We need a small car-like robot for our swarm experiments. The group runs multi-robot planning in a dry indoor hall, 12 × 12 m, flat smooth floor, motion-capture cameras overhead. We'll build the cars ourselves, about 60 a year with crash losses and partner labs. It has to drive like a real car, because our planners assume one: turning radius 0.4 m or less at the middle of the rear axle, 0.8 m/s held until the battery is empty, and up to speed within a metre. It should look like a boxy little off-roader, since we film everything.

Each car carries five 20 mm reflective balls in a pattern of its own, on 30 mm bases we already buy. Our packs are three-cell, 11.1 V, 3.5 Ah, 220 g, 25 mm thick and anywhere from 37 × 119 to 40 × 122 mm. I want two hours of driving, then a recharge within four hours in the closed car, from our 19 V adapters (5.5 × 2.1 plug). Cars park in open-fronted rack bays 360 long, 250 wide and 330 high. Keep it under 2.2 kg. People will lean on the roof, so allow for a 200 N hand, and cars will hit walls at full speed (call it 1 m/s) and must carry on. One radio command has to stop the whole fleet, even if a car's own program has hung, and new programs must load without opening anything.

Mid-priced, please: not a toy, not a showpiece. We're a small mechatronics workshop with no money for moulds, and everything is put together by hand with keys and spanners. A student should be able to change a pack or a board without taking the running gear apart.

## Design

**What the hall asks for**

The floor is flat, so I leave out springs: four rubber tyres on a slightly flexible chassis will do. Three loads size the structure: a 200 N hand on the roof, a wall at 1 m/s, and the car's own weight. My mass budget is 1.65 kg. Adding up the pieces as drawn comes nearer 1.86 kg, so I calculate with that. The wall then means ½ × 1.86 × 1² = 0.93 J.

I choose bought model-car wheels, 65 × 25 mm with the common 12 mm hexagon. The wheelbase is 180 mm, which leaves room for the pack crosswise between the axles.

**Turning like a car**

At a 0.33 m radius, with the rear tyres 185 mm apart, the outer wheel runs (331 + 92.5)/(331 − 92.5) = 1.8 times as fast as the inner one. A solid axle would scrub. One motor with a differential would work, but it adds a gear case, two half shafts and their bearings. Two 37 mm gearmotors, each driving its own wheel, need none of that, and each brings an encoder. End to end they take 2 × 65.8 = 131.6 mm, and their mounting faces stand 140 mm apart, so they fit. I turn each gearbox so that its body sits 7 mm above its shaft. Its underside then clears the bracket's foot by 1.5 mm.

Reaching 1 m/s within a metre takes 0.5 m/s², or 0.93 N, plus about 0.55 N of rolling drag. That is 1.5 N × 0.0325 m / 2 = 0.024 N·m a wheel, against 0.08 rated. Speed at a 9.9 V cut-off is 330 × 9.9/12 = 272 rpm, or 0.93 m/s.

Each rear wheel hangs on the gearbox's 6 mm shaft. With the hand over the rear pillars, and until the skid bar touches, each carries 218/2 = 109 N, 16.5 mm out from the gearbox boss: 109 × 16.5 / 21.2 = 85 MPa. Even doubled, by a hand right above one wheel, that stays below the 235 of mild steel. The gearbox's bush is the less certain part.

In front, each wheel turns on two 5 × 10 × 4 ball bearings in a milled knuckle whose round nose reaches into the rim. The outer bearing then sits only 4.6 mm from the tyre's middle. The kingpins stand at y = ±70, and the steering arms point at the middle of the rear axle, so the inner wheel turns 33° while the outer turns 25°. From the inner wheel, 180/tan 33° + 70 = 347 mm. From the outer, 180/tan 25° − 70 = 316 mm. The mean is about 0.33 m.

Sliding both standing tyres about their kingpins takes at most 2 × 4.6 N × 20.5 mm = 0.19 N·m. A standard servo gives 0.6 N·m steadily and 1.75 at its peak, and the horn and arms are nearly equal in length. Standing on the floor plate, that servo would hold its horn 18 mm above the drag link's level at the knuckle. I hang it upside down from an upper plate instead, and the link runs level. The upper plate also holds the top kingpins, so both ends of each knuckle are supported. Two of the spacers between the plates serve as steering stops.

**A body that carries no wires**

The shell could be the chassis, but a nylon floor as stiff as 2 mm of aluminium would be about 7 mm thick (2 × (69/1.7)^⅓), and every repair would start with unplugging leads. I use flat plates for the structure and make the shell a cover on four pillars. Base plate, kingpin plate and deck are 2 mm 6061-T6, laser-cut and anodised. Only the kingpin bush seats need reaming afterwards. The bent tail panel is 5052, and the motor brackets are bent steel.

With no moulds, the shell is printed in nylon powder, 2 mm thick, then filled and painted. Thermoforming would need a tool too, and the bosses and ribs would have to be glued in. Printing gives me bosses and ribs in the same piece. The nose block and battery cradles are printed in PETG with heat-set inserts, and so, without inserts, is the antenna's card. The skid bar under the tail is nylon, like the shell.

The charge socket sits on the nose block behind a recess. The switch sits on the tail panel behind an opening, and the antenna's card is screwed to the same panel, inside. With the four roof screws off, the shell lifts away. The boards are then on top. The pack has 21 mm of air above it, so it lifts the 8 mm over its cradles and slides out sideways under the deck. Foam in the cradles takes up the spread in pack sizes.

**Hands and walls**

Roof ribs 2.4 mm thick and 20 deep run between the pillars. A cross rib spanning 96 mm sees 200 × 96/4 = 4,800 N·mm, over a section of 160 mm³: 30 MPa even if the skin does nothing, against about 45 at break. The side ribs span 147 mm, and a hand on the middle of one would bring 7,350 / 160 = 46 MPa, so they need the skin: with 30 mm of it as a flange, the section is 300 mm³ and the stress 24 MPa. Below, the base plate is most stressed at its strap slots, where 96 mm of width remains. With the hand over the front pillars it sees 72 N × 101 mm / 64 mm³ = 114 MPa. It may bow about 3 mm and springs back. The kingpin plate's ears, which the front wheels push up, see 69 N × 19 mm / 9.3 mm³ = 141 MPa, half their yield. With the hand on a front corner, one wheel carries about 162 N and its ear sees 331 MPa, above the yield of 276. That plate must become 3 mm thick, which brings 147.

Behind the rear axle a hand would tip the car: over the rear pillars it brings 200 N × 32 mm = 6,400 N·mm, and the weight resists with at most 18.2 × 180 = 3,280. So a skid bar, 13 mm wide and 12.5 high, crosses the tail 3 mm off the floor, screwed up into the rear pillars. The front wheels rise 12 mm before it touches. By then the roof, 142 mm above the bar's underside, has swung 142 × 3 / 46.5 = 9.2 mm back. At its rear edge the hand is 7.5 + 9.2 = 16.7 mm behind the bar's edge: 3,340 N·mm, against 18.2 × 108 = 1,970 from the weight, whose centre I put 25 mm behind the middle of the wheelbase. That still tips the car. It stands as long as the hand's middle is at least 7 mm in from the edge, as it is with a palm laid on the roof. The base plate beside its rear window sees 200 × 14.5 / 56 = 52 MPa. With the whole hand on one end, the bar sees 200 × 38 / 339 = 22 MPa, half of what breaks it.

In a head-on hit the bumper closes a 1 mm gap and meets 6 mm of firm foam on the nose block. If the shell moves about 6 mm in all, the mean force is 0.93 J / 0.006 m = 155 N. It acts 36.5 mm above the base plate, whose 88 mm neck then sees 155 × 36.5 / 58.7 = 96 MPa. The foam's peak is higher, and the neck yields at 2.9 times this mean. The tail has a 10 mm pad. If it too gives 6 mm in all, the tail panel, held by base plate and deck, sees most beside its window, where 32 mm of width remains: 155 × 17.5 / 50 × 22.5 = 1,220 N·mm over 21.3 mm³, or 57 MPa, under a third of its yield.

A blade antenna outside would stand 26 mm behind the bumper and meet a wall first in reverse. Mine is a flexible strip inside the nylon shell, on a card that holds it 11 mm above the tail panel's metal. Across the hall's 17 m diagonal a 2.4 GHz signal loses 65 dB. Sent at 15 dBm it arrives at −50, and at its slower rates the module hears down to about −90, which leaves 40 dB for whatever stands in the way.

The front foam is used almost to its limit, so that is the first crash test.

**Stopping, charging, loading**

The radio module sits on its own board, with lines to the main processor's reset and boot pins. Holding reset opens every motor switch and shuts the servo supply, whatever the program is doing, and with a serial pair the same lines load new programs. Gear friction and the motors' own inertia aside, a stopped car coasts about 0.93 J / 0.55 N = 1.7 m; whether that is short enough, I have to ask you. A command timeout stops a car that loses its link. If radio and processor hung together, only the main switch would be left, so a watchdog chip on the controller board opens the motor switches once the radio's serial line has been silent for 0.2 s.

A stalled motor would draw 3.2 A through plug pins rated at 2 A, so a comparator limits each bridge to 2 A. The adapter feeds a 1.5 A charger through a fuse and diodes, and also powers the logic, so a parked car can report and be loaded with its main switch off.

**Building it**

Motors go onto their brackets and then onto the base plate, followed by spacers, knuckles, lower kingpins and tie rod. The upper plate comes down with servo and nose block already fitted. Its kingpins line it up before its screws are tightened. Then come drag link, pack, pillars with the skid bar, tail panel, deck, antenna, boards and leads, wheels, shell and markers.

**Against the brief**

- Turning radius 0.4 m: met, 0.33 m.
- 0.8 m/s to the end of the charge: met by calculation, 0.93 m/s at 9.9 V before a small loss under load.
- Up to speed within a metre: met, with three times the torque.
- Five balls in an own pattern: met for one car. The bases are taped on, here at least 75 mm apart; one overhangs the roof's edge by 2 mm. The other cars' patterns must still be worked out, so that the cameras can't confuse them.
- Pack sizes: met. The largest squeezes the foam by half.
- Two hours: 38.9 Wh at 12 W is 3.2 h, or 2.6 h with a fifth held back. To be confirmed by driving.
- Recharge in four hours: 3.5/1.5 = 2.3 h plus the taper. To be tested.
- Rack bay: met, 296 × 222 × 170 mm, and about 226 wide with the front wheels turned fully.
- 2.2 kg: met at 1.86 kg, though over my own budget.
- 200 N hand: shell, plates and shafts hold by calculation with the hand on the centre line, over either pair of pillars or mid-roof. Behind the rear axle the car tips until the skid bar stands on the floor, with the front wheels 12 mm up. With the hand's middle on the roof's last 7 mm it's not met: there the car tips over the bar, which must reach 4 mm further back and 1 mm lower (the hand is then 9.2 mm behind its edge, and the weight holds 10.3). Nor is it met on a front corner, until the kingpin plate is thicker. The shell under a hand on a corner or side edge, and the gearbox bushes, are to be tested.
- Wall at 1 m/s: to be tested head-on and in reverse, not met on a fully turned front wheel. A fresh pack at 12.6 V could drive the car at about 1.2 m/s, so its program caps the speed at 1 m/s.
- Fleet stop and loading by radio: to be tested, with the watchdog and the antenna's range.
- Pack or board change: met, with the running gear untouched.
- Mid price: not costed. The pieces must be priced for 60 cars a year before release.
- By hand, with keys and spanners: met for all that is screwed. Bushes, bearings and clinch nuts need a press, the inserts a hot tip, and the boards and leads a soldering iron, so those pieces must come ready fitted unless you have such tools.
- Boxy off-roader: met as drawn, with an upright cabin, a flat bonnet and faceted arches.

Some weak spots remain. There is no stop button on the body, only the main switch, which a finger reaches through the rear wall. The steering has no overload spring, so a hard knock on a front wheel reaches the servo's gears. Fully turned, those wheels stand proud of the body and can meet a wall first, so a sprung servo saver must replace the rigid horn, at some cost in steering accuracy. Its spring has to hold the 0.19 N·m of steering and give before the servo's gears do, and its play has to be tried on the floor. The rear arch lip covers the top millimetre of the tyre, so the shell comes off before a rear wheel does. The current limit, and the parked pack's leakage through the charger, need measuring on the first board.

The model that follows still has the rigid horn, the 2 mm kingpin plate and the skid bar that is too short. I won't release it before the servo saver is in and the other two are changed, in time for the crash tests.

design.py (build123d, millimetres) builds the pieces and their assembly, and ends with product, the parts list, where each made piece names the folder of its shop programs. Its other words: bodies: what moves as one, the first standing still; joins: how the copies of a body hold; joints: a tree, each at 0 in the pose drawn; flexible: thin and springy; loops: pins that close a linkage; rolls: how it runs on the floor; cables: drawn only; order: each copy with the way it comes from, and how far; show: about six seconds of the product at work; along: threaded on before the wire is fixed; in_place: wound, tied or threaded where it sits; yearly: how many are made in a year; spec: the ratings, loads, sizes and flows of such a product; drives: what moves each axis. Part 1 of 2:

FILE: design.py
"""Swarm research car: front steering, two rear motors, motion-capture markers. The nose points to -x, the left side to -y."""
import math

from build123d import *


UP, DOWN = (Align.CENTER, Align.CENTER, Align.MIN), (Align.CENTER, Align.CENTER, Align.MAX)
LEFT, RIGHT = SIDES = (-1, 1)
M3, M4, M5 = 3, 4, 5
PITCH = {M3: 0.5, M4: 0.7, M5: 0.8}
M3_CLOSE, M3_CLEAR, M4_CLEAR = 3.2, 3.4, 4.5
LEAD_IN = 0.3
DRILL_POINT = 0.3  # height of a 118 degree point, per diameter

# Running gear
WHEELBASE, FRONT_TRACK, REAR_TRACK = 180, 181, 185
FRONT_AXLE, REAR_AXLE = -WHEELBASE / 2, WHEELBASE / 2
TYRE_D, TYRE_W = 65, 25
AXLE_Z = TYRE_D / 2

# Shell
WALL = 2
BODY_HALF, BODY_FRONT, BODY_REAR = 97, -137, 144
WAIST_Z, WAIST_BEVEL = 116, 3
WING_KNEE, WING_Z = -76, 109  # the wings fall from the knee to their front edge
ROOF_Z, ROOF_HALF, ROOF_FRONT = 145, 90, -53
CABIN_HALF, CABIN_FRONT, EDGE_R = 93, -59, 1
BONNET_FRONT, BONNET_HALF, BONNET_HALF_REAR, BONNET_EDGE_R = -132, 70, 83, 3
GRILLE_FRONT, GRILLE_HALF, GRILLE_Z, GRILLE_EDGE_R = -142, 70, 107, 2
SILL_Z, SILL_HALF, SILL_EDGE_Z, SILL_TOP = 30, 104, 34, 41
NOSE_Z, TAIL_Z = 50, 35  # lower edge of the shell before and behind the wheels
BUMPER_FRONT, BUMPER_HALF, BUMPER_HALF_REAR, BUMPER_EDGE_Z, BUMPER_TOP = -148, 103, 110, 59, 63
TAIL_BUMPER_REAR, TAIL_BUMPER_TOP = 148, 44
FRONT_ARCH = [(-129, 20), (-125, 68), (-110, 86), (-70, 86), (-53, 70), (-52, 20)]  # x, z along the lip
REAR_ARCH = [(55, 20), (57, 45), (72, 64), (113, 64), (144, 20)]  # its rear leg runs straight out to the bumper
FLARE_W, FLARE_CREASE, FLARE_HALF, FLARE_LIP = 13, 104, 111, 3  # a flat shelf out to the crease, then a bevel down to the lip
FLARE = [(BODY_HALF - WALL, FLARE_W), (FLARE_CREASE, FLARE_W), (FLARE_HALF, FLARE_LIP)]  # y, and how far the flare's skin lies outside the lip
FLARE_ROOM = [(CABIN_HALF, FLARE_W - WALL), (FLARE_CREASE - WALL / 2, FLARE_W - WALL), (FLARE_HALF - WALL, 0), (FLARE_HALF + WALL, 0)]
RECESS_W, RECESS_H, RECESS_Z = 28, 13, 66
RECESS_DEEP = 10
PILLAR_X, PILLAR_Y = (-25, 122), 48
PILLARS = [(x, side * PILLAR_Y) for x in PILLAR_X for side in SIDES]
BOSS_D, BOSS_SOCKET_D, BOSS_SOCKET_DEEP, BOSS_LEAD_IN = 11, 7, 5.5, 1
RIB_T, RIB_H, BUMPER_RIB_Y = 2, 9, 75
BEAM_T, BEAM_H, BEAM_LEVEL = 2.4, 20, 24  # deep ribs under the middle of the roof, level so far to each side of their middle
PLUG_HOLE, SWITCH_WINDOW, WINDOW_CORNER = 12, (20, 28), 3  # charging plug and a finger reach the chassis

# Markers: their pattern is the car's identity
MARKERS = [(-35, 0), (53, 0), (-12, -72), (103, -72), (24, 77)]
BALL_D, BALL_FLAT_D, BALL_Z = 20, 8, 160
BALL_THREAD, MARKER_STUD = 8, 6  # M4
BALL_FLAT = math.sqrt(BALL_D**2 - BALL_FLAT_D**2) / 2
TAPE_SIDE, TAPE_T = 24, 1
FOOT_D, FOOT_EDGE, FOOT_NECK_D, FOOT_CONE = 30, 1.2, 11, 3
FOOT_H = BALL_Z - BALL_FLAT - ROOF_Z - TAPE_T

# Wheel; along its axle from the middle of the tyre, outward
TYRE_SHOULDER, LUGS, GROOVE_W, GROOVE_DEEP, NOTCH_R, NOTCH_DEEP = 4, 14, 5.5, 2.5, 25, 1
RIM_D, RIM_FLANGE, RIM_DISH_D = 34, 1.5, 29
RIM_SEAT_D, RIM_BORE_D, RIM_W, RIM_DISC = 31, 28, 24, 7
WINDOWS, WINDOW_R, WINDOW_IN, WINDOW_OUT, WINDOW_SPREAD = 6, 1.75, 9.3, 11.6, 11
HEX_AF, HEX_PLAY, HEX_DEEP, HEX_CORNER_R = 12, 0.1, 4, 1.6  # 12 mm model-car wheel hexagon
HEX_TIP_D, HEX_TIP_L = 13.2, 5  # corners turned off where the hexagon enters the rim
RIM_FACE = TYRE_W / 2 - RIM_FLANGE
HUB_FACE = RIM_FACE - RIM_DISC + HEX_DEEP

# Chassis
PLATE_T, PLATE_CORNER = 2, 4
SPACER_L, PILLAR_L, ROOF_PILLAR_L, STANDOFF_L, STANDOFF_AF, STUD_L, STANDOFF_THREAD = 30, 50, 70, 10, 5.5, 6, 8
FLOOR_TOP = AXLE_Z - SPACER_L / 2
FLOOR_Z, UPPER_Z, DECK_Z = FLOOR_TOP - PLATE_T, FLOOR_TOP + SPACER_L, FLOOR_TOP + PILLAR_L
DECK_TOP = DECK_Z + PLATE_T
PILLAR_TOP, BOARD_Z = DECK_TOP + ROOF_PILLAR_L, DECK_TOP + STANDOFF_L
PLATE_FRONT, PLATE_REAR, NECK_HALF, NECK_END, FLOOR_HALF, FLOOR_WIDE, UPPER_FRONT, UPPER_REAR = -110, 128, 44, -60, 70, -38, -132, -75
EAR_R, EAR_ROOT, EAR_HEEL = 6.5, 54, -83
STOP_SPACER = (-87, 51)  # steering stops: the inner wheel's arm and rod end meet a rear spacer 5 degrees past full lock, and 20 short of dead centre
SPACERS = [(x, side * y) for x, y in ((-104, 38), STOP_SPACER) for side in SIDES]
FLOOR_WINDOWS = [(90, 0, 44, 56)]  # x, y, length, width
KEY_HOLE = 8  # under the servo horn's screw
SKID_FRONT, SKID_REAR, SKID_HALF, SKID_GAP, SKID_EDGE = 125, 138, 86, 3, 1.5  # a bar just off the floor, which catches the car when a hand tips it back
SKID_LUG_R, SKID_WEB, SKID_POCKET_D = 5.5, 4, 6.5  # round the rear pillars' screws
DECK_FRONT, DECK_HALF = -51, 60
DECK_WINDOWS = [(5, 0, 88, 56), (86, -42, 52, 22), (92, 40, 26, 18), (113, 0, 16, 36)]
GROMMET_HOLE, GROMMET_BORE, GROMMET_D, GROMMET_LIP = 20, 16, 24, 2  # each lead passes with its plug on

# Nose block and tail panel: they carry the charge socket, the switch and the antenna's card, and back the shell with foam in a collision
PAD_GAP, NOSE_PAD_T, TAIL_PAD_T, TAIL_PAD, TAIL_PAD_Z = 1, 6, 10, (80, 16), 50
NOSE_FRONT = BUMPER_FRONT + WALL + PAD_GAP + NOSE_PAD_T
NOSE_REAR, NOSE_HALF, NOSE_HALF_REAR, NOSE_BEAM, NOSE_H = -113, 56, 24, 6, 7
NOSE_SCREWS = [(x, side * y) for x, y in ((-127.5, 36), (-117.5, 19)) for side in SIDES]
NOSE_WINDOWS = [(-129, 0, 8, 56)]
JACK_X, JACK_WALL, JACK_WALL_HALF, JACK_GUSSET = -124, 3, 12, 2.4
JACK_HOLE = 8.3  # for a 5.5 x 2.1 barrel socket, M8 x 1
TAIL_FACE = BODY_REAR - WALL - PAD_GAP - TAIL_PAD_T
TAIL_HALF, TAIL_TOP, TAIL_FLANGE, TAIL_EAR, TAIL_BEND, TAIL_RELIEF = 43, 98, 16, 10, 2, 2
TAIL_WINDOW, TAIL_WINDOW_Z = (54, 12), 34
TAIL_SCREWS = [(TAIL_FACE - TAIL_FLANGE + TAIL_EAR / 2, side * (TAIL_HALF - TAIL_EAR / 2)) for side in SIDES]
CLINCH_HOLE, CLINCH_SHANK, CLINCH_D, CLINCH_H = 4.2, 0.9, 6.3, 1.5  # M3 self-clinching nut

# Rear drive
MOTOR_FACE = 70
GEARBOX_D, GEARBOX_L, CAN_D, CAN_L, ENCODER_L = 37, 22, 34.5, 30.8, 13  # 37 mm spur gear motor
SHAFT_OFFSET, SHAFT_D, SHAFT_FLAT, SHAFT_L, SHAFT_FLAT_L, MOTOR_BOSS_D, MOTOR_BOSS_H, MOTOR_RING = 7, 6, 5.5, 21, 12, 12, 6, 31
ENCODER_PLUG = (15, 6, 7)
ENCODER_PLUG_OFFSET, ENCODER_STANDOFF = 11, 2.5
MOTOR_HOLES = [(MOTOR_RING / 2 * math.cos(math.radians(a)), MOTOR_RING / 2 * math.sin(math.radians(a)) - SHAFT_OFFSET) for a in range(30, 390, 60)]
MOTOR_SCREWS = [(x, y) for x, y in MOTOR_HOLES if abs(x) > 1]
BRACKET_T, BRACKET_BEND, BRACKET_W, BRACKET_TOP_W, BRACKET_H, BRACKET_KNEE, BRACKET_FOOT = 2, 1.5, 56, 36, 36, 10, 26
BRACKET_HOLES = [(side * 23, y) for side in SIDES for y in (-9, -21)]
BRACKET_BOSS_HOLE, BRACKET_NOTCH = 12.3, (34, 10)
COUPLING_L, COUPLING_BORE, COUPLING_DEEP, COUPLING_SCREW, SET_SCREW_L = 18, 6.02, 10, 14, 4  # for the 6 mm D shaft

# Steering
KINGPIN_Y, KINGPIN_D, KINGPIN_L, KINGPIN_THREAD = 70, 4, 4, 7
BUSH_D, BUSH_BORE, BUSH_FLANGE_D, BUSH_FLANGE, BUSH_L = 5.5, 4.04, 9.5, 0.75, 3  # flanged plain bush, as pressed in
KNUCKLE_PLAY = 0.2
KNUCKLE_H = SPACER_L - 2 * (BUSH_FLANGE + KNUCKLE_PLAY)
POST_W, POST_T, KNUCKLE_NOSE_D, KNUCKLE_NOSE = 16, 12, 14, 17
ARM_X, ARM_Y = 22, 8.5  # the steering arm points at the middle of the rear axle
ARM_T, ARM_END_R, ARM_ROOT, ARM_FILLET, ARM_BOSS_D, ARM_BOSS_T = 4, 4.5, 2, 5.5, 6, 6
BEARING_BORE, BEARING_D, BEARING_W, BEARING_FLANGE_D, BEARING_FLANGE, BEARING_RACE, BEARING_PRESS = 5, 10, 4, 11.6, 0.8, 6.5, 0.01  # MF105ZZ
BEARING_SLIP = 0.02  # the inner bearing is pressed home; the outer one slides in its seat
JOURNAL_D, SLEEVE_D, SLEEVE_BORE, SLEEVE_PILOT_D, SLEEVE_PILOT_L = 4.98, 7, 5.1, 9.5, 3  # the pilot centres the spacer in the knuckle
SLEEVE_OVER = 0.1  # the axle nut clamps the inner rings only, and the outer bearing's flange stands off by this
SLIP_DEEP = BEARING_W + 1
SLEEVE_L = POST_T / 2 + KNUCKLE_NOSE + 2 * (BEARING_FLANGE - BEARING_W) + SLEEVE_OVER
STUB_HEX_L, STUB_L, STUB_THREAD, STUB_TAP, STUB_DRILL = 10, 43, 8.5, 6.2, 7.5
STUB_SHOULDER = FRONT_TRACK / 2 + HUB_FACE - KINGPIN_Y - KNUCKLE_NOSE - SLEEVE_OVER - BEARING_FLANGE
SERVO_L, SERVO_W, SERVO_EARS, SERVO_EAR_T, SERVO_HOLE_X, SERVO_HOLE_Y, SERVO_HOLE = 40.4, 20, 54.5, 2.5, 49.5, 10, 4.4  # standard hobby servo
SERVO_UP, SERVO_DOWN, SERVO_AXIS, SERVO_COLLAR_D, SERVO_COLLAR_H, SERVO_LEAD = 10, 26.7, 10.1, 13, 1.6, 4
SERVO_BOOT, LEAD_NOTCH, SERVO_PLAY = (2, 4.5, 3), (5, 3), 0.3  # the lead's boot passes the plate through a notch
SPLINE_D, SPLINE_TEETH, SPLINE_TOP = 5.9, 25, 15.4
SERVO_Y = SERVO_L / 2 - SERVO_AXIS
SERVO_SCREWS = [(FRONT_AXLE + a * SERVO_HOLE_Y / 2, b * SERVO_HOLE_X / 2) for a in SIDES for b in SIDES]
HORN_LOW, HORN_TOP, HORN_HUB_D, HORN_TIP_D = 12, 17.5, 11, 8
EYE_D, EYE_W, EYE_BALL_D, EYE_BALL_W, EYE_L, EYE_THREAD, EYE_NECK_D, EYE_AF, EYE_HEX = 12, 4.5, 7.94, 6, 21, 10, 6.5, 7, 3  # M3 rod end
TIE_ROD_L, DRAG_LINK_L, ROD_THREAD = 95, 45, 14
ROD_X, ROD_Y = FRONT_AXLE + ARM_X, KINGPIN_Y - ARM_Y
TIE_Z, LINK_Z = (AXLE_Z + side * (ARM_BOSS_T + EYE_BALL_W) / 2 for side in SIDES)
SERVO_TURN = 28  # the inner wheel then turns 33 degrees, the outer one 25

# Electrics
BATTERY, BATTERY_X, BATTERY_R = (38, 120, 25), 10, 3
PAD, PAD_T = (34, 116), 2
CRADLE_WALL, CRADLE_H, CRADLE_CHEEK, CRADLE_BOSS_D, CRADLE_SCREW_X, CRADLE_SCREW_Y = 2.4, 10, 16, 9, 27, -4
CRADLE_GAP, END_PAD_WALL, END_PAD_PLAY = 3, 4, 0.2  # foam lines the cradles; packs from 37 x 119 to 40 x 122 squeeze it by up to a half
INSERT_D, INSERT_L = 4, 4  # M3 heat-set insert
STRAP_W, STRAP_T, STRAP_Y, STRAP_SLOT = 20, 1.2, 32, (3, 22)
SWITCH_AT, SWITCH_CUT, SWITCH_RIM, SWITCH_DEEP, SWITCH_TABS, SWITCH_TAB_L, SWITCH_TILT = (-21, 84), (19.4, 13), (21, 15, 2), 12.5, (0, 7), 7.5, 10
BOARD_T, BOARD_CORNER, BOARD_INSET = 1.6, 3, 4.5
CONTROLLER, CONTROLLER_AT = (110, 80), (5, 0)
RADIO, RADIO_AT = (48, 36), (92, 40)
GROMMETS = {"left": (REAR_AXLE, -13), "right": (REAR_AXLE, 13), "battery": (15, -46)}
# poles, pitch, length, width, height, body off the pin row, hole in the board
CONNECTORS = {f"PH{poles}": (poles, 2, 2 * poles + 1.9, 4.5, 6, -0.55, 0.75) for poles in (2, 5, 6, 7)} | {
    "XH2": (2, 2.5, 7.4, 5.75, 7, -0.5, 1), "XH3": (3, 2.5, 9.9, 5.75, 7, -0.5, 0.95), "VH2": (2, 3.96, 7.9, 8.5, 9.4, -0.55, 1.7), "XT30": (2, 5, 10.2, 5.2, 10.7, 0, 2.7)}
SOCKET_WALL, SOCKET_FLOOR, PLUG_GRIP, PIN_L = 0.6, 1.5, 3, 3.2
# kind, middle of the pin row on the board, turn
CONTROLLER_SOCKETS = {"battery": ("XT30", 10, -34, 0), "thermistor": ("PH2", -7, -34, 0), "switch": ("VH2", 39, -33, 0), "charge": ("XH2", -49, -22, 270), "servo": ("XH3", -49, 22, 90),
                      "left": ("PH6", 49, -11, 90), "right": ("PH6", 49, 11, 90), "link": ("PH7", 35, 35.5, 0), "probe": ("PH5", 18, 35.5, 0)}
RADIO_SOCKETS = {"radio": ("PH7", -19, 0, 90), "loader": ("PH5", 5, 14.5, 0)}
MODULE, MODULE_AT, SHIELD = (18, 19.2, 0.8), (6, -0.4), (15.8, 17.6, 2.4)  # ESP32-WROOM-32U
COAX_ON_MODULE, COAX_SOCKET, COAX_PLUG, COAX_PLUG_L = (6, 6.4), (2, 1.25), (2.9, 2.4), 4  # U.FL: diameter and height
JACK_NUT_AF, JACK_NUT_H, JACK_L = 13, 4, 13

# Antenna: a flexible strip inside the shell, on a card that holds it above the tail panel's metal; places are y, z
CARD, CARD_AT, CARD_SCREWS = (48, 36), (12, 102), [(0, 90), (24, 90)]
ANTENNA, ANTENNA_FEED, ANTENNA_AT = (7, 47, 0.2), (3, 4, 1), (12, 113)


def corner_holes(board):
    return [(a * (board[0] / 2 - BOARD_INSET), b * (board[1] / 2 - BOARD_INSET)) for a in SIDES for b in SIDES]


STANDOFFS = [(x + u, y + v) for board, (x, y) in ((CONTROLLER, CONTROLLER_AT), (RADIO, RADIO_AT)) for u, v in corner_holes(board)]
KINGPINS = [(FRONT_AXLE, side * KINGPIN_Y) for side in SIDES]
CRADLE_SCREWS = [(BATTERY_X + a * CRADLE_SCREW_X, side * (BATTERY[1] / 2 + CRADLE_SCREW_Y)) for side in SIDES for a in SIDES]
BRACKET_SCREWS = [(REAR_AXLE + x, side * (MOTOR_FACE + y)) for side in SIDES for x, y in BRACKET_HOLES]


# ---------------------------------------------------------------- shell

def grown(line, by):
    """The open line of an arch, moved outward with mitred corners; its feet stay level."""
    ways = [math.atan2(b[1] - a[1], b[0] - a[0]) for a, b in zip(line, line[1:])]
    corners = [(x - by * math.sin((a + b) / 2) / math.cos((a - b) / 2), z + by * math.cos((a + b) / 2) / math.cos((a - b) / 2)) for (x, z), a, b in zip(line[1:], ways, ways[1:])]
    return [(line[0][0] - by / math.sin(ways[0]), line[0][1]), *corners, (line[-1][0] - by / math.sin(ways[-1]), line[-1][1])]


def flares(steps, inset):
    """The four wheel-arch flares, of flat facets with mitred corners: the skin, or with an inset the room inside it."""
    with BuildPart() as part:
        for arch in (FRONT_ARCH, REAR_ARCH):
            for y, by in steps:
                with BuildSketch(Plane.XZ.offset(y)):
                    Polygon(*grown(arch, by)[::-1], align=None)
            loft(ruled=True)
        split(bisect_by=Plane.YZ.offset(BODY_FRONT + inset))
        split(bisect_by=Plane.YZ.offset(TAIL_BUMPER_REAR - inset), keep=Keep.BOTTOM)
        mirror(about=Plane.XZ)
    return part.part


def coachwork(inset):
    """Body, cabin, bonnet, grille, sills and bumpers as one solid: the skin, or with an inset the room inside it."""
    low = SILL_Z - 5 - inset
    with BuildPart() as part:
        with BuildSketch(Plane.XZ):
            Polygon((BODY_FRONT + inset, low), (BODY_REAR - inset, low), (BODY_REAR - inset, WAIST_Z - inset), (WING_KNEE, WAIST_Z - inset), (BODY_FRONT + inset, WING_Z - inset), align=None)
        extrude(amount=BODY_HALF - inset, both=True)
        chamfer([e for e in part.edges() if abs(e.center().Y) > CABIN_HALF and e.center().Z > WING_Z - inset], WAIST_BEVEL - inset / 2)
        with BuildPart() as cabin:
            for z, front, half in ((WAIST_Z - inset, CABIN_FRONT, CABIN_HALF), (ROOF_Z - inset, ROOF_FRONT, ROOF_HALF)):
                with BuildSketch(Plane.XY.offset(z)):
                    with Locations(((front + BODY_REAR) / 2, 0)):
                        Rectangle(BODY_REAR - front - 2 * inset, 2 * (half - inset))
            loft(ruled=True)
            if not inset:
                fillet([e for e in cabin.edges() if e.center().Z > WAIST_Z + EDGE_R], EDGE_R)
        with BuildPart() as bonnet:
            with BuildSketch(Plane.XY.offset(WAIST_Z - inset)):
                Polygon((BONNET_FRONT + inset, inset - BONNET_HALF), (WING_KNEE, inset - BONNET_HALF_REAR), (WING_KNEE, BONNET_HALF_REAR - inset), (BONNET_FRONT + inset, BONNET_HALF - inset), align=None)
            extrude(amount=GRILLE_Z - WAIST_Z)
            if not inset:
                fillet(bonnet.edges().group_by(Axis.Z)[-1].sort_by(Axis.X)[0], BONNET_EDGE_R)
        with BuildSketch(Plane.XZ) as grille:
            Polygon((GRILLE_FRONT + inset, low), (BODY_FRONT + inset, low), (BODY_FRONT + inset, WING_Z - inset), (GRILLE_FRONT + inset, GRILLE_Z - inset), align=None)
            if not inset:
                fillet(grille.vertices().group_by(Axis.X)[0].sort_by(Axis.Y)[-1], GRILLE_EDGE_R)
        extrude(amount=GRILLE_HALF - inset, both=True)
        with BuildPart():  # front bumper, whose ends sweep out into the flares
            front, back = BUMPER_FRONT + inset, FRONT_ARCH[0][0]
            with BuildSketch(Plane.XZ):
                Polygon((front, low), (back, low), (back, BUMPER_TOP - inset), (GRILLE_FRONT + inset, BUMPER_TOP - inset), (front, BUMPER_EDGE_Z - inset / 2), align=None)
            extrude(amount=BUMPER_HALF_REAR, both=True)
            with BuildSketch():
                Polygon((BUMPER_FRONT, inset - BUMPER_HALF), (back, inset - BUMPER_HALF_REAR), (back, BUMPER_HALF_REAR - inset), (BUMPER_FRONT, BUMPER_HALF - inset), align=None)
            extrude(amount=WAIST_Z, mode=Mode.INTERSECT)
        with Locations((BODY_REAR - inset, 0, low)):  # rear bumper
            Box(TAIL_BUMPER_REAR - BODY_REAR, 2 * (BODY_HALF - inset), TAIL_BUMPER_TOP - inset - low, align=(Align.MIN, Align.CENTER, Align.MIN))
        with BuildSketch(Plane.YZ.offset(FRONT_ARCH[-1][0])):  # sills
            side = [(SILL_HALF - inset, low), (SILL_HALF - inset, SILL_EDGE_Z - inset / 2), (BODY_HALF - inset, SILL_TOP - inset / 2)]
            Polygon(*side, *[(-y, z) for y, z in side[::-1]], align=None)
        extrude(amount=REAR_ARCH[0][0] - FRONT_ARCH[-1][0])
    return part.part


def roof_beam(middle, half, level):
    """A rib seen from the side: deep along its middle, and rising to the depth of the others at both ends."""
    top = ROOF_Z - WALL
    side = [(half, top), (half, top - RIB_H), (level, top - BEAM_H)]
    with BuildSketch() as beam:
        Polygon(*[(middle - u, z) for u, z in side], *[(middle + u, z) for u, z in side[::-1]], align=None)
    return beam.sketch


def make_shell():
    skin, room, arches, arch_room = coachwork(0), coachwork(WALL), flares(FLARE, 0), flares(FLARE_ROOM, WALL)
    with BuildPart() as shell:
        add(skin)
        add(arches)
        add(room, mode=Mode.SUBTRACT)
        add(arch_room, mode=Mode.SUBTRACT)
        with Locations(*[(BUMPER_FRONT + WALL / 2, side * BUMPER_RIB_Y, NOSE_Z) for side in SIDES]):  # ribs behind the bumper
            Box(BODY_FRONT - BUMPER_FRONT, RIB_T, BUMPER_EDGE_Z - NOSE_Z, align=(Align.MIN, Align.CENTER, Align.MIN))
        with BuildSketch(Plane.XZ):  # lower edge
            front, rear = BUMPER_FRONT - WALL, TAIL_BUMPER_REAR + WALL
            Polygon((front, 0), (rear, 0), (rear, TAIL_Z), (REAR_AXLE, TAIL_Z), (REAR_AXLE, SILL_Z), (FRONT_AXLE, SILL_Z), (FRONT_AXLE, NOSE_Z), (front, NOSE_Z), align=None)
        extrude(amount=FLARE_ROOM[-1][0], both=True, mode=Mode.SUBTRACT)
        with BuildSketch(Plane.XZ):  # walls of the recess for the charge socket
            back, floor, ceiling = GRILLE_FRONT + RECESS_DEEP + WALL, RECESS_Z - RECESS_H / 2 - WALL, RECESS_Z + RECESS_H / 2 + WALL
            Polygon((BUMPER_FRONT, floor), (back, floor), (back, ceiling), (GRILLE_FRONT, ceiling), (GRILLE_FRONT, BUMPER_TOP), (BUMPER_FRONT, BUMPER_EDGE_Z), align=None)
        extrude(amount=RECESS_W / 2 + WALL, both=True)
        with Locations((GRILLE_FRONT + RECESS_DEEP, 0, RECESS_Z)):
            Box(2 * RECESS_DEEP, RECESS_W, RECESS_H, align=(Align.MAX, Align.CENTER, Align.CENTER), mode=Mode.SUBTRACT)
            Cylinder(PLUG_HOLE / 2, 3 * WALL, rotation=(0, 90, 0), mode=Mode.SUBTRACT)
        with BuildSketch(Plane.XY.offset(ROOF_Z - WALL)):  # ribs under the roof
            with Locations(*[(x, 0) for x in PILLAR_X]):
                Rectangle(RIB_T, 2 * ROOF_HALF)
            with Locations(*[((ROOF_FRONT + BODY_REAR - WALL) / 2, side * PILLAR_Y) for side in SIDES]):
                Rectangle(BODY_REAR - ROOF_FRONT - WALL, RIB_T)
        extrude(amount=-RIB_H)
        middle, boss = sum(PILLAR_X) / 2, BOSS_SOCKET_D / 2 + BOSS_LEAD_IN
        for x, side in zip(PILLAR_X, SIDES):  # four beams from boss to boss, and one across the middle
            extrude(Plane.XZ.offset(side * PILLAR_Y) * roof_beam(middle, PILLAR_X[1] - middle - boss, BEAM_LEVEL), amount=BEAM_T / 2, both=True)
            extrude(Plane.YZ.offset(x) * roof_beam(0, PILLAR_Y - boss, BEAM_LEVEL / 2), amount=BEAM_T / 2, both=True)
        extrude(Plane.YZ.offset(middle) * roof_beam(0, ROOF_HALF, PILLAR_Y + BEAM_T), amount=BEAM_T / 2, both=True)
        with Locations(*[(x, y, PILLAR_TOP - BOSS_SOCKET_DEEP) for x, y in PILLARS]):  # bosses that centre the pillars
            Cylinder(BOSS_D / 2, ROOF_Z - WALL - PILLAR_TOP + BOSS_SOCKET_DEEP, align=UP)
            Cylinder(BOSS_SOCKET_D / 2, BOSS_SOCKET_DEEP, align=UP, mode=Mode.SUBTRACT)
            Cone(BOSS_SOCKET_D / 2 + BOSS_LEAD_IN, BOSS_SOCKET_D / 2, BOSS_LEAD_IN, align=UP, mode=Mode.SUBTRACT)
            Cylinder(M3_CLEAR / 2, ROOF_Z, align=UP, mode=Mode.SUBTRACT)
        with BuildSketch(Plane.YZ.offset(BODY_REAR)):  # opening before the main switch
            with Locations(SWITCH_AT):
                RectangleRounded(*SWITCH_WINDOW, WINDOW_CORNER)
        extrude(amount=-WALL, mode=Mode.SUBTRACT)
    return shell.part


# ---------------------------------------------------------------- markers

def make_marker_ball():
    with BuildPart() as ball:
        Sphere(BALL_D / 2)
        split(bisect_by=Plane.XY.offset(-BALL_FLAT))
        with Locations((0, 0, -BALL_FLAT)):
            Cylinder(M4 / 2, BALL_THREAD, align=UP, mode=Mode.SUBTRACT)
    return ball.part


def make_marker_base():
    with BuildPart() as base:
        with BuildSketch(Plane.XZ):
            Polygon((0, 0), (FOOT_D / 2, 0), (FOOT_D / 2, FOOT_EDGE), (FOOT_NECK_D / 2, FOOT_CONE), (BALL_FLAT_D / 2, FOOT_H), (0, FOOT_H), align=None)
        revolve(axis=Axis.Z)
        Cylinder(M4 / 2, FOOT_H + MARKER_STUD, align=UP)
        chamfer(base.edges().group_by(Axis.Z)[-1], LEAD_IN)
    return base.part


def make_marker_pad():
    with BuildPart() as pad:
        with BuildSketch():
            RectangleRounded(TAPE_SIDE, TAPE_SIDE, 0.5)
        extrude(amount=TAPE_T)
    return pad.part


# ---------------------------------------------------------------- wheels

def make_tyre():
    """Closed carcass and its foam insert, drawn as one."""
    outer, floor = TYRE_W / 2, TYRE_D / 2 - GROOVE_DEEP
    with BuildPart() as tyre:
        with BuildSketch(Plane.XZ) as section:
            Polygon((RIM_SEAT_D / 2, outer - RIM_W), (RIM_D / 2, -outer), (TYRE_D / 2, -outer), (TYRE_D / 2, outer), (RIM_D / 2, outer), (RIM_D / 2, RIM_FACE), (RIM_SEAT_D / 2, RIM_FACE), align=None)
            fillet(section.vertices().group_by(Axis.X)[-1], TYRE_SHOULDER)
        revolve(axis=Axis.Z)
        for side in SIDES:  # two staggered rows of lugs, which run on over the shoulders
            start = 90 + (side + 1) * 90 / LUGS
            with BuildSketch():
                with PolarLocations(floor + GROOVE_DEEP, LUGS, start):
                    Rectangle(2 * GROOVE_DEEP, GROOVE_W)
            extrude(amount=side * outer, mode=Mode.SUBTRACT)
        with BuildSketch(Plane.XY.offset(outer)):
            with PolarLocations(floor, LUGS, start):
                SlotOverall(2 * (floor - NOTCH_R) + GROOVE_W / 2, GROOVE_W)
        extrude(amount=-NOTCH_DEEP, mode=Mode.SUBTRACT)
    return tyre.part


def rim_window():
    """One window between two spokes, about the x axis."""
    u, v = WINDOW_OUT * math.cos(math.radians(WINDOW_SPREAD)), WINDOW_OUT * math.sin(math.radians(WINDOW_SPREAD))
    with BuildSketch() as window:
        Polygon((WINDOW_IN, 0), (u, -v), (u, v), align=None)
        offset(amount=WINDOW_R)
    return window.sketch


def rim_socket():
    with BuildSketch() as socket:
        RegularPolygon((HEX_AF + HEX_PLAY) / 2, 6, major_radius=False)
        fillet(socket.vertices(), HEX_CORNER_R)
    return socket.sketch


def make_rim():
    outer, inner, back, seat = TYRE_W / 2, TYRE_W / 2 - RIM_W, RIM_FACE - RIM_DISC, RIM_SEAT_D / 2
    window, socket = rim_window(), rim_socket()
    with BuildPart() as rim:
        with BuildSketch(Plane.XZ):
            Polygon((M4_CLEAR / 2, back), (RIM_BORE_D / 2, back), (RIM_BORE_D / 2, inner), (seat - LEAD_IN, inner), (seat, inner + LEAD_IN), (seat, RIM_FACE), (RIM_D / 2, RIM_FACE),
                    (RIM_D / 2, outer - LEAD_IN), (RIM_D / 2 - LEAD_IN, outer), (RIM_SEAT_D / 2, outer), (RIM_DISH_D / 2, RIM_FACE), (M4_CLEAR / 2, RIM_FACE), align=None)
        revolve(axis=Axis.Z)
        extrude(Plane.XY.offset(back) * socket, amount=HEX_DEEP, mode=Mode.SUBTRACT)
        chamfer(rim.faces().filter_by(Plane.XY).filter_by_position(Axis.Z, back, back)[0].inner_wires()[0].edges(), LEAD_IN)
        with BuildSketch(Plane.XY.offset(back)):
            with PolarLocations(0, WINDOWS, 90):
                add(window)
        extrude(amount=RIM_DISC, mode=Mode.SUBTRACT)
    return rim.part


def tapped_hole(d, thread, drill):
    """A blind tapped hole from z = 0 downward, with its lead-in and the drill's point."""
    core = d - PITCH[d]
    with BuildPart() as hole:
        with BuildSketch(Plane.XZ):
            Polygon((0, 0), (d / 2 + LEAD_IN, 0), (d / 2, -LEAD_IN), (d / 2, -thread), (core / 2, -thread), (core / 2, -drill), (0, -drill - DRILL_POINT * core), align=None)
        revolve(axis=Axis.Z)
    return hole.part


def hexagon_hub(length):
    """Hexagon bar from z = 0 downward, with its corners turned off at the wheel's end."""
    with BuildPart() as hub:
        with BuildSketch():
            RegularPolygon(HEX_AF / 2, 6, major_radius=False)
        extrude(amount=-length)
        with BuildSketch(Plane.XZ):
            Polygon((HEX_AF / 2 - LEAD_IN, 0), (HEX_TIP_D / 2, HEX_AF / 2 - LEAD_IN - HEX_TIP_D / 2), (HEX_TIP_D / 2, -HEX_TIP_L), (HEX_AF, HEX_TIP_D / 2 - HEX_AF - HEX_TIP_L), (HEX_AF, 0), align=None)
        revolve(axis=Axis.Z, mode=Mode.SUBTRACT)
    return hub.part


def make_wheel_coupling():
    hub, mouth = hexagon_hub(COUPLING_L), -COUPLING_L
    with BuildPart() as coupling:
        add(hub)
        with BuildSketch(Plane.XZ):
            Polygon((0, 0), (M4 / 2 + LEAD_IN, 0), (M4 / 2, -LEAD_IN), (M4 / 2, mouth + COUPLING_DEEP),
                    (COUPLING_BORE / 2, mouth + COUPLING_DEEP), (COUPLING_BORE / 2, mouth + LEAD_IN), (COUPLING_BORE / 2 + LEAD_IN, mouth), (0, mouth), align=None)
        revolve(axis=Axis.Z, mode=Mode.SUBTRACT)
        with Locations((0, 0, -COUPLING_SCREW)):  # M3 set screw onto the shaft's flat
            Cylinder(M3 / 2, HEX_AF, rotation=(-90, 0, 0), align=UP, mode=Mode.SUBTRACT)
    return coupling.part


def make_stub_axle():
    hub, hole = hexagon_hub(STUB_HEX_L), tapped_hole(M4, STUB_TAP, STUB_DRILL)
    with BuildPart() as axle:
        add(hub)
        with Locations((0, 0, -STUB_HEX_L)):
            Cylinder(SLEEVE_D / 2, STUB_SHOULDER - STUB_HEX_L, align=DOWN)  # bears on the inner ring only
            Cylinder(JOURNAL_D / 2, STUB_L - STUB_HEX_L, align=DOWN)  # journal, M5 at its end
        chamfer(axle.edges().group_by(Axis.Z)[0], 2 * LEAD_IN)
        add(hole, mode=Mode.SUBTRACT)
    return axle.part


def make_bearing_spacer():
    with BuildPart() as spacer:
        with Locations((0, 0, SLEEVE_L / 2)):
            Cylinder(SLEEVE_D / 2, SLEEVE_L)
            Cylinder(SLEEVE_PILOT_D / 2, SLEEVE_PILOT_L)
        Hole(SLEEVE_BORE / 2)
        rims = spacer.edges().filter_by(GeomType.CIRCLE).group_by(SortBy.RADIUS)
        chamfer([*rims[0], *rims[-1]], LEAD_IN)
    return spacer.part


# ---------------------------------------------------------------- steering

def knuckle_plan():
    """Post and steering arm from above: the kingpin stands at the origin, and the axle points to +y."""
    def tangent(point, side):
        dx, dy = point[0] - ARM_X, point[1] + ARM_Y
        angle = math.atan2(dy, dx) + side * math.acos(ARM_END_R / math.hypot(dx, dy))
        return ARM_X + ARM_END_R * math.cos(angle), ARM_END_R * math.sin(angle) - ARM_Y

    x, y = POST_W / 2, POST_T / 2
    inner, outer = (x, -y), (x, ARM_ROOT)
    with BuildSketch() as plan:
        with BuildLine():
            Polyline(tangent(outer, -1), outer, (x, KNUCKLE_NOSE), (-x, KNUCKLE_NOSE), (-x, -y), inner, tangent(inner, 1))
            ThreePointArc(tangent(inner, 1), (ARM_X + ARM_END_R, -ARM_Y), tangent(outer, -1))
        make_face()
        fillet(plan.vertices().filter_by(lambda v: abs(v.X - x) < 0.01 and v.Y < y), ARM_FILLET)
    return plan.sketch


def make_knuckle():
    plan = knuckle_plan()
    with BuildPart() as knuckle:
        extrude(plan, amount=KNUCKLE_H / 2, both=True)
        with Locations(*[(POST_W / 2, 0, side * (ARM_T + KNUCKLE_H) / 2) for side in SIDES]):  # the arm is thinner than the post
            Box(2 * ARM_X, 2 * ARM_X, KNUCKLE_H, align=(Align.MIN, Align.CENTER, Align.CENTER), mode=Mode.SUBTRACT)
        with BuildSketch(Plane.XZ.offset(-POST_T / 2)):  # round nose, which reaches into the rim
            Rectangle(2 * POST_W, 2 * KNUCKLE_H)
            Circle(KNUCKLE_NOSE_D / 2, mode=Mode.SUBTRACT)
        extrude(amount=-KNUCKLE_NOSE, mode=Mode.SUBTRACT)
        with Locations((ARM_X, -ARM_Y)):
            Cylinder(ARM_BOSS_D / 2, ARM_BOSS_T)
            Hole(M3_CLOSE / 2)
        seat, slip, step = (BEARING_D - BEARING_PRESS) / 2, (BEARING_D + BEARING_SLIP) / 2, KNUCKLE_NOSE - SLIP_DEEP
        with BuildSketch():
            Polygon((0, -POST_T / 2), (seat + LEAD_IN, -POST_T / 2), (seat, LEAD_IN - POST_T / 2), (seat, step), (slip, step), (slip, KNUCKLE_NOSE - LEAD_IN), (slip + LEAD_IN, KNUCKLE_NOSE), (0, KNUCKLE_NOSE), align=None)
        revolve(axis=Axis.Y, mode=Mode.SUBTRACT)
        Hole(M3 / 2)  # tapped from both ends for the kingpins
    return knuckle.part


def make_kingpin_bush():
    seat, bore = BUSH_D / 2, BUSH_BORE / 2
    with BuildPart() as bush:
        with BuildSketch(Plane.XZ):
            end = BUSH_L - BUSH_FLANGE
            Polygon((bore, -BUSH_FLANGE), (BUSH_FLANGE_D / 2, -BUSH_FLANGE), (BUSH_FLANGE_D / 2, 0), (seat, 0), (seat, end - LEAD_IN), (seat - LEAD_IN, end), (bore + LEAD_IN / 2, end), (bore, end - LEAD_IN), align=None)
        revolve(axis=Axis.Z)
    return bush.part


def threaded_rod(length):
    """3 mm wire along z, M3 at both ends."""
    with BuildPart() as rod:
        Cylinder(M3 / 2, length)
        chamfer(rod.edges().filter_by(GeomType.CIRCLE), LEAD_IN)
    return rod.part


def make_tie_rod():
    return threaded_rod(TIE_ROD_L)


def make_drag_link():
    return threaded_rod(DRAG_LINK_L)


# ---------------------------------------------------------------- chassis

def axle_plate(nose, tail):
    """A plate's outline, with an ear for each kingpin; nose and tail are its right edge before and behind the ears."""
    half = [*nose, (PLATE_FRONT, NECK_HALF), (FRONT_AXLE - EAR_R, EAR_ROOT), (FRONT_AXLE - EAR_R, KINGPIN_Y), (FRONT_AXLE + EAR_R, KINGPIN_Y), (EAR_HEEL, NECK_HALF), *tail]
    with BuildSketch() as outline:
        Polygon(*[(x, -y) for x, y in half], *half[::-1], align=None)
        fillet(outline.vertices().filter_by(lambda v: v.X > FRONT_AXLE + 2 * EAR_R or abs(v.Y) < KINGPIN_Y), PLATE_CORNER)
        with Locations(*KINGPINS):
            Circle(EAR_R)
            Circle(BUSH_D / 2, mode=Mode.SUBTRACT)
        with Locations(*SPACERS):
            Circle(M3_CLEAR / 2, mode=Mode.SUBTRACT)
    return outline.sketch


def bush_mouths(plate, z):
    return plate.edges().filter_by(GeomType.CIRCLE).filter_by_position(Axis.Z, z, z).filter_by(lambda e: math.isclose(e.radius, BUSH_D / 2))


def make_base_plate():
    outline = axle_plate([], [(NECK_END, NECK_HALF), (FLOOR_WIDE, FLOOR_HALF), (PLATE_REAR, FLOOR_HALF)])
    with BuildPart() as plate:
        with BuildSketch():
            add(outline)
            with Locations(*PILLARS, *BRACKET_SCREWS, *CRADLE_SCREWS, *TAIL_SCREWS):
                Circle(M3_CLEAR / 2, mode=Mode.SUBTRACT)
            with Locations(*[(BATTERY_X + a * (BATTERY[0] + STRAP_T) / 2, b * STRAP_Y) for a in SIDES for b in SIDES]):
                RectangleRounded(*STRAP_SLOT, 0.8, mode=Mode.SUBTRACT)
            with Locations((FRONT_AXLE, SERVO_Y)):
                Circle(KEY_HOLE / 2, mode=Mode.SUBTRACT)
            for x, y, length, width in FLOOR_WINDOWS:
                with Locations((x, y)):
                    RectangleRounded(length, width, PLATE_CORNER, mode=Mode.SUBTRACT)
        extrude(amount=PLATE_T)
        chamfer(bush_mouths(plate, PLATE_T), LEAD_IN)
    return plate.part


def make_kingpin_plate():
    outline = axle_plate([(UPPER_FRONT, NECK_HALF)], [(UPPER_REAR, NECK_HALF)])
    with BuildPart() as plate:
        with BuildSketch():
            add(outline)
            with Locations((FRONT_AXLE, 0)):  # window and ear holes of a standard servo
                RectangleRounded(SERVO_W + 2 * SERVO_PLAY, SERVO_L + 2 * SERVO_PLAY, 1, mode=Mode.SUBTRACT)
            with Locations((FRONT_AXLE, SERVO_L / 2 + SERVO_PLAY)):
                SlotOverall(2 * LEAD_NOTCH[1], LEAD_NOTCH[0], rotation=90, mode=Mode.SUBTRACT)
            with Locations(*NOSE_SCREWS):
                Circle(M3_CLEAR / 2, mode=Mode.SUBTRACT)
            with Locations(*SERVO_SCREWS):
                Circle(M4_CLEAR / 2, mode=Mode.SUBTRACT)
        extrude(amount=PLATE_T)
        chamfer(bush_mouths(plate, 0), LEAD_IN)
    return plate.part


def make_deck():
    with BuildPart() as deck:
        with BuildSketch() as outline:
            half = [(DECK_FRONT, CONTROLLER[1] / 2), (PILLAR_X[0], DECK_HALF), (PLATE_REAR, DECK_HALF)]
            Polygon(*[(x, -y) for x, y in half], *half[::-1], align=None)
            fillet(outline.vertices(), PLATE_CORNER)
            with Locations(*PILLARS, *STANDOFFS, *TAIL_SCREWS):
                Circle(M3_CLEAR / 2, mode=Mode.SUBTRACT)
            with Locations(*GROMMETS.values()):
                Circle(GROMMET_HOLE / 2, mode=Mode.SUBTRACT)
            for x, y, length, width in DECK_WINDOWS:
                with Locations((x, y)):
                    RectangleRounded(length, width, PLATE_CORNER, mode=Mode.SUBTRACT)
        extrude(amount=PLATE_T)
    return deck.part


def make_nose_block():
    """Stands with z = 0 on the kingpin plate: a beam behind the bumper, and a wall for the charge socket."""
    axis = RECESS_Z - UPPER_Z - PLATE_T
    with BuildPart() as block:
        with BuildSketch() as plan:
            half = [(NOSE_FRONT, NOSE_HALF), (NOSE_FRONT + NOSE_BEAM, NOSE_HALF), (NOSE_REAR, NOSE_HALF_REAR)]
            Polygon(*[(x, -y) for x, y in half], *half[::-1], align=None)
            fillet(plan.vertices().filter_by(lambda v: v.X > NOSE_FRONT), PLATE_CORNER)
            with Locations(*NOSE_SCREWS):
                Circle(INSERT_D / 2, mode=Mode.SUBTRACT)
            for x, y, length, width in NOSE_WINDOWS:
                with Locations((x, y)):
                    RectangleRounded(length, width, WINDOW_CORNER, mode=Mode.SUBTRACT)
        extrude(amount=NOSE_H)
        with BuildSketch(Plane.YZ.offset(JACK_X)) as wall:
            Rectangle(2 * JACK_WALL_HALF, axis + JACK_NUT_AF * 2 / 3, align=(Align.CENTER, Align.MIN))
            fillet(wall.vertices().group_by(Axis.Y)[-1], WINDOW_CORNER)
            with Locations((0, axis)):
                Circle(JACK_HOLE / 2, mode=Mode.SUBTRACT)
        extrude(amount=JACK_WALL)
        with BuildSketch(*[Plane.XZ.offset(side * (JACK_WALL_HALF - JACK_GUSSET / 2)) for side in SIDES]):
            Polygon((JACK_X + JACK_WALL, NOSE_H), (NOSE_REAR, NOSE_H), (JACK_X + JACK_WALL, axis + JACK_HOLE / 2), align=None)
        extrude(amount=JACK_GUSSET / 2, both=True)
    return block.part


TAIL_H, TAIL_EAR_H = TAIL_TOP - FLOOR_TOP, DECK_Z - FLOOR_TOP


def tail_upright():
    """The tail panel's upright between its bends; heights count from the base plate."""
    bend, neck = TAIL_BEND + PLATE_T, TAIL_HALF - TAIL_EAR - TAIL_RELIEF
    root = TAIL_EAR_H - bend
    with BuildSketch() as upright:
        half = [(TAIL_HALF, bend), (TAIL_HALF, root), (neck, root), (neck, TAIL_H)]
        Polygon(*half, *[(-y, z) for y, z in half[::-1]], align=None)
        fillet(upright.vertices().group_by(Axis.Y)[-1], PLATE_CORNER)
        with Locations(*[(side * (neck + TAIL_RELIEF / 2), root) for side in SIDES]):  # reliefs beside the ears
            SlotOverall(2 * TAIL_RELIEF, TAIL_RELIEF, rotation=90, mode=Mode.SUBTRACT)
        with Locations((0, TAIL_WINDOW_Z - FLOOR_TOP)):
            RectangleRounded(*TAIL_WINDOW, PLATE_CORNER, mode=Mode.SUBTRACT)
        with Locations((SWITCH_AT[0], SWITCH_AT[1] - FLOOR_TOP)):  # cut-out of a 21 x 15 rocker switch
            Rectangle(*SWITCH_CUT, rotation=90, mode=Mode.SUBTRACT)
        with Locations(*[(y, z - FLOOR_TOP) for y, z in CARD_SCREWS]):  # clinch nuts for the antenna's card
            Circle(CLINCH_HOLE / 2, mode=Mode.SUBTRACT)
    return upright.sketch


def make_tail_panel():
    """Its foot lies on z = 0, on the base plate, and its two ears under the deck; x = 0 is its rear face."""
    t, bend, upright = PLATE_T, TAIL_BEND + PLATE_T, tail_upright()
    with BuildPart() as panel:
        with BuildSketch(Plane.XZ) as channel:
            Polygon((-TAIL_FLANGE, 0), (0, 0), (0, TAIL_EAR_H), (-TAIL_FLANGE, TAIL_EAR_H), (-TAIL_FLANGE, TAIL_EAR_H - t), (-t, TAIL_EAR_H - t), (-t, t), (-TAIL_FLANGE, t), align=None)
            fillet(channel.vertices().group_by(Axis.X)[1], TAIL_BEND)
            fillet(channel.vertices().group_by(Axis.X)[-1], bend)
            with Locations((0, TAIL_EAR_H / 2)):
                Rectangle(TAIL_FLANGE, TAIL_EAR_H - 2 * bend, mode=Mode.SUBTRACT)
        extrude(amount=TAIL_HALF, both=True)
        with Locations((0, 0, TAIL_EAR_H)):
            Box(3 * TAIL_FLANGE, 2 * (TAIL_HALF - TAIL_EAR), TAIL_EAR_H, mode=Mode.SUBTRACT)
        extrude(Plane.YZ * upright, amount=t, dir=(-1, 0, 0))
        fillet(panel.edges().filter_by(Axis.Z).group_by(Axis.X)[0], t)
        with Locations(*[(x - TAIL_FACE, y, 0) for x, y in TAIL_SCREWS]):
            Cylinder(CLINCH_HOLE / 2, TAIL_EAR_H, align=UP, mode=Mode.SUBTRACT)
    return panel.part


def foam_pad(size, thickness, corner=1):
    with BuildPart() as pad:
        with BuildSketch():
            RectangleRounded(*size, corner)
        extrude(amount=thickness)
    return pad.part


def make_nose_pad():
    return foam_pad((2 * NOSE_HALF, NOSE_H), NOSE_PAD_T)


def make_tail_pad():
    return foam_pad(TAIL_PAD, TAIL_PAD_T)


def make_antenna_card():
    """Lies against the tail panel's front face, and stands above it."""
    with BuildPart() as card:
        with BuildSketch():
            RectangleRounded(*CARD, PLATE_CORNER)
            with Locations(*[(y - CARD_AT[0], z - CARD_AT[1]) for y, z in CARD_SCREWS]):
                Circle(M3_CLEAR / 2, mode=Mode.SUBTRACT)
        extrude(amount=PLATE_T)
    return card.part


def make_skid_bar():
    """Its underside is z = 0, and its top lies under the base plate."""
    high = FLOOR_Z - SKID_GAP
    with BuildPart() as bar:
        with BuildSketch():
            with Locations(((SKID_FRONT + SKID_REAR) / 2, 0)):
                Rectangle(SKID_REAR - SKID_FRONT, 2 * SKID_HALF)
            with Locations(*PILLARS[2:]):
                Circle(SKID_LUG_R)
        extrude(amount=high)
        chamfer(bar.edges().group_by(Axis.Z)[0].sort_by(Axis.X)[-1], SKID_EDGE)
        with Locations(*PILLARS[2:]):
            Cylinder(M3_CLEAR / 2, high, align=UP, mode=Mode.SUBTRACT)
            Cylinder(SKID_POCKET_D / 2, high - SKID_WEB, align=UP, mode=Mode.SUBTRACT)
    return bar.part


BRACKET_SHAFT = AXLE_Z - FLOOR_TOP


def make_motor_bracket():
    """The motor seats on y = 0; the foot lies on z = 0, under the gearbox."""
    t, r = BRACKET_T, BRACKET_BEND
    with BuildPart() as bracket:
        with BuildSketch(Plane.YZ) as angle:
            Polygon((-BRACKET_FOOT, 0), (t, 0), (t, BRACKET_H), (0, BRACKET_H), (0, t), (-BRACKET_FOOT, t), align=None)
            fillet(angle.vertices().sort_by_distance((0, t, 0))[0], r)
            fillet(angle.vertices().sort_by_distance((t, 0, 0))[0], r + t)
        extrude(amount=BRACKET_W / 2, both=True)
        with BuildSketch(Plane.XZ) as face:
            half = [(BRACKET_W / 2, 0), (BRACKET_W / 2, BRACKET_KNEE), (BRACKET_TOP_W / 2, BRACKET_H)]
            Polygon(*half, *[(-x, z) for x, z in half[::-1]], align=None)
            fillet(face.vertices().group_by(Axis.Y)[-1], PLATE_CORNER)
            with Locations((0, BRACKET_SHAFT)):
                Circle(BRACKET_BOSS_HOLE / 2, mode=Mode.SUBTRACT)
            with Locations(*[(x, BRACKET_SHAFT - y) for x, y in MOTOR_SCREWS]):
                Circle(M3_CLEAR / 2, mode=Mode.SUBTRACT)
        extrude(amount=BRACKET_FOOT, both=True, mode=Mode.INTERSECT)
        with BuildSketch():  # the foot is forked, for lightness
            with Locations((0, -BRACKET_FOOT)):
                RectangleRounded(BRACKET_NOTCH[0], 2 * BRACKET_NOTCH[1], PLATE_CORNER)
        extrude(amount=t, mode=Mode.SUBTRACT)
        fillet(bracket.edges().filter_by(Axis.Z).group_by(Axis.Y)[0], PLATE_CORNER)
        with Locations(*BRACKET_HOLES):
            Cylinder(M3_CLEAR / 2, t, align=UP, mode=Mode.SUBTRACT)
    return bracket.part


def make_battery_cradle():
    """Holds one end of the battery, whose end face is y = 0."""
    width = BATTERY[0] + 2 * CRADLE_GAP
    bosses = [(side * CRADLE_SCREW_X, CRADLE_SCREW_Y) for side in SIDES]
    with BuildPart() as cradle:
        with BuildSketch() as plan:
            with Locations((0, CRADLE_GAP + CRADLE_WALL)):
                Rectangle(width + 2 * CRADLE_WALL, CRADLE_CHEEK, align=(Align.CENTER, Align.MAX))
            fillet(plan.vertices().group_by(Axis.Y)[-1], CRADLE_WALL)
            with Locations(*bosses):
                Circle(CRADLE_BOSS_D / 2)
                Circle(INSERT_D / 2, mode=Mode.SUBTRACT)
        extrude(amount=CRADLE_H)
        with BuildSketch(Plane.XY.offset(-1)):
            with Locations((0, CRADLE_GAP)):
                Rectangle(width, CRADLE_CHEEK, align=(Align.CENTER, Align.MAX))
        extrude(amount=2 * CRADLE_H, mode=Mode.SUBTRACT)
        mouth = [e for e in cradle.edges().group_by(Axis.Z)[-1] if e.geom_type == GeomType.LINE and abs(e.center().X) < width / 2 + 0.1 and CRADLE_GAP + CRADLE_WALL - CRADLE_CHEEK + 0.1 < e.center().Y < CRADLE_GAP + 0.1]
        chamfer(mouth, CRADLE_WALL / 3)
    return cradle.part


def make_battery_pad():
    return foam_pad(PAD, PAD_T, BATTERY_R)

def make_end_pad():
    """Lines a cradle's end and cheeks."""
    width, reach = BATTERY[0] + 2 * (CRADLE_GAP - END_PAD_PLAY), CRADLE_CHEEK - CRADLE_WALL
    with BuildPart() as pad:
        with BuildSketch() as plan:
            with Locations((0, CRADLE_GAP)):
                Rectangle(width, reach, align=(Align.CENTER, Align.MAX))
            with Locations((0, CRADLE_GAP - END_PAD_WALL)):
                Rectangle(width - 2 * END_PAD_WALL, reach, align=(Align.CENTER, Align.MAX), mode=Mode.SUBTRACT)
            fillet(plan.vertices(), 1)
        extrude(amount=CRADLE_H)
    return pad.part


# ---------------------------------------------------------------- boards

def circuit_board(size, sockets):
    with BuildPart() as board:
        with BuildSketch():
            RectangleRounded(*size, BOARD_CORNER)
            with Locations(*corner_holes(size)):
                Circle(M3_CLOSE / 2, mode=Mode.SUBTRACT)
            for kind, x, y, turn in sockets.values():
                poles, pitch, *_, hole = CONNECTORS[kind]
                with Locations(Location((x, y), turn)):
                    with GridLocations(pitch, 0, poles, 1):
                        Circle(hole / 2, mode=Mode.SUBTRACT)
        extrude(amount=BOARD_T)
    return board.part


def make_controller_board():
    return circuit_board(CONTROLLER, CONTROLLER_SOCKETS)


def make_radio_board():
    return circuit_board(RADIO, RADIO_SOCKETS)


# ---------------------------------------------------------------- bought units

def make_socket(kind):
    """Shrouded header with a key slot; it stands on z = 0, and its pins pass through the board."""
    poles, pitch, length, width, height, off, hole = CONNECTORS[kind]
    with BuildPart() as socket:
        with Locations((0, off, 0)):
            Box(length, width, height, align=UP)
        with Locations((0, off, SOCKET_FLOOR)):
            Box(length - 2 * SOCKET_WALL, width - 2 * SOCKET_WALL, height, align=UP, mode=Mode.SUBTRACT)
        with Locations((0, off + width / 2, height / 2)):
            Box(pitch, width / 2, height, align=UP, mode=Mode.SUBTRACT)
        with GridLocations(pitch, 0, poles, 1):
            Cylinder(hole / 2 - 0.1, PIN_L, align=DOWN)
    return socket.part


def make_plug(kind):
    poles, pitch, length, width, height, off, hole = CONNECTORS[kind]
    with BuildPart() as plug:
        with Locations((0, off, SOCKET_FLOOR)):
            Box(length - 2 * SOCKET_WALL, width - 2 * SOCKET_WALL, height - SOCKET_FLOOR, align=UP)
        with Locations((0, off + width / 2, height / 2)):  # key
            Box(pitch, width / 2, height / 2, align=(Align.CENTER, Align.MAX, Align.MIN))
        with Locations((0, off, height)):
            Box(length, width, PLUG_GRIP, align=UP)
        with Locations((0, 0, height + PLUG_GRIP)):
            with GridLocations(pitch, 0, poles, 1):
                Hole(pitch / 3, PLUG_GRIP / 2)
    return plug.part


def make_gear_motor():
    end = -GEARBOX_L - CAN_L
    with BuildPart() as motor:
        with Locations((0, -SHAFT_OFFSET, 0)):
            Cylinder(GEARBOX_D / 2, 3, align=DOWN)  # front plate
            Cylinder(GEARBOX_D / 2 - 0.3, GEARBOX_L, align=DOWN)
        with Locations((0, -SHAFT_OFFSET, -GEARBOX_L)):
            Cylinder(GEARBOX_D / 2, 1, align=UP)
            Cylinder(CAN_D / 2, CAN_L, align=DOWN)
        with Locations(*MOTOR_HOLES):
            Cylinder(M3 / 2, 8, mode=Mode.SUBTRACT)
        fillet(motor.edges().filter_by(GeomType.CIRCLE).group_by(Axis.Z)[0], 2)
        Cylinder(MOTOR_BOSS_D / 2, MOTOR_BOSS_H, align=UP)
        Cylinder(SHAFT_D / 2 + 0.03, 2 * MOTOR_BOSS_H, mode=Mode.SUBTRACT)
        with Locations((0, -SHAFT_OFFSET, end)):
            Cylinder(5, ENCODER_STANDOFF, align=DOWN)  # rear bearing
            with GridLocations(22, 0, 2, 1):
                Box(0.5, 3, 6, align=DOWN)  # terminals
        with Locations((0, -SHAFT_OFFSET, end - ENCODER_STANDOFF)):
            Cylinder(CAN_D / 2 - 1, BOARD_T, align=DOWN)  # encoder board
            Cylinder(7, ENCODER_L - ENCODER_STANDOFF, align=DOWN)  # its magnet
            with Locations((0, -ENCODER_PLUG_OFFSET, 0)):
                Box(*ENCODER_PLUG, align=DOWN)  # plug for six wires
    return motor.part


def make_motor_shaft():
    with BuildPart() as shaft:
        with Locations((0, 0, SHAFT_L)):
            Cylinder(SHAFT_D / 2, SHAFT_L + MOTOR_BOSS_H - 0.1, align=DOWN)
        chamfer(shaft.edges().group_by(Axis.Z)[-1], 0.5)
        with Locations((0, SHAFT_FLAT - SHAFT_D / 2, SHAFT_L)):
            Box(SHAFT_D, SHAFT_D, SHAFT_FLAT_L, align=(Align.CENTER, Align.MIN, Align.MAX), mode=Mode.SUBTRACT)
    return shaft.part
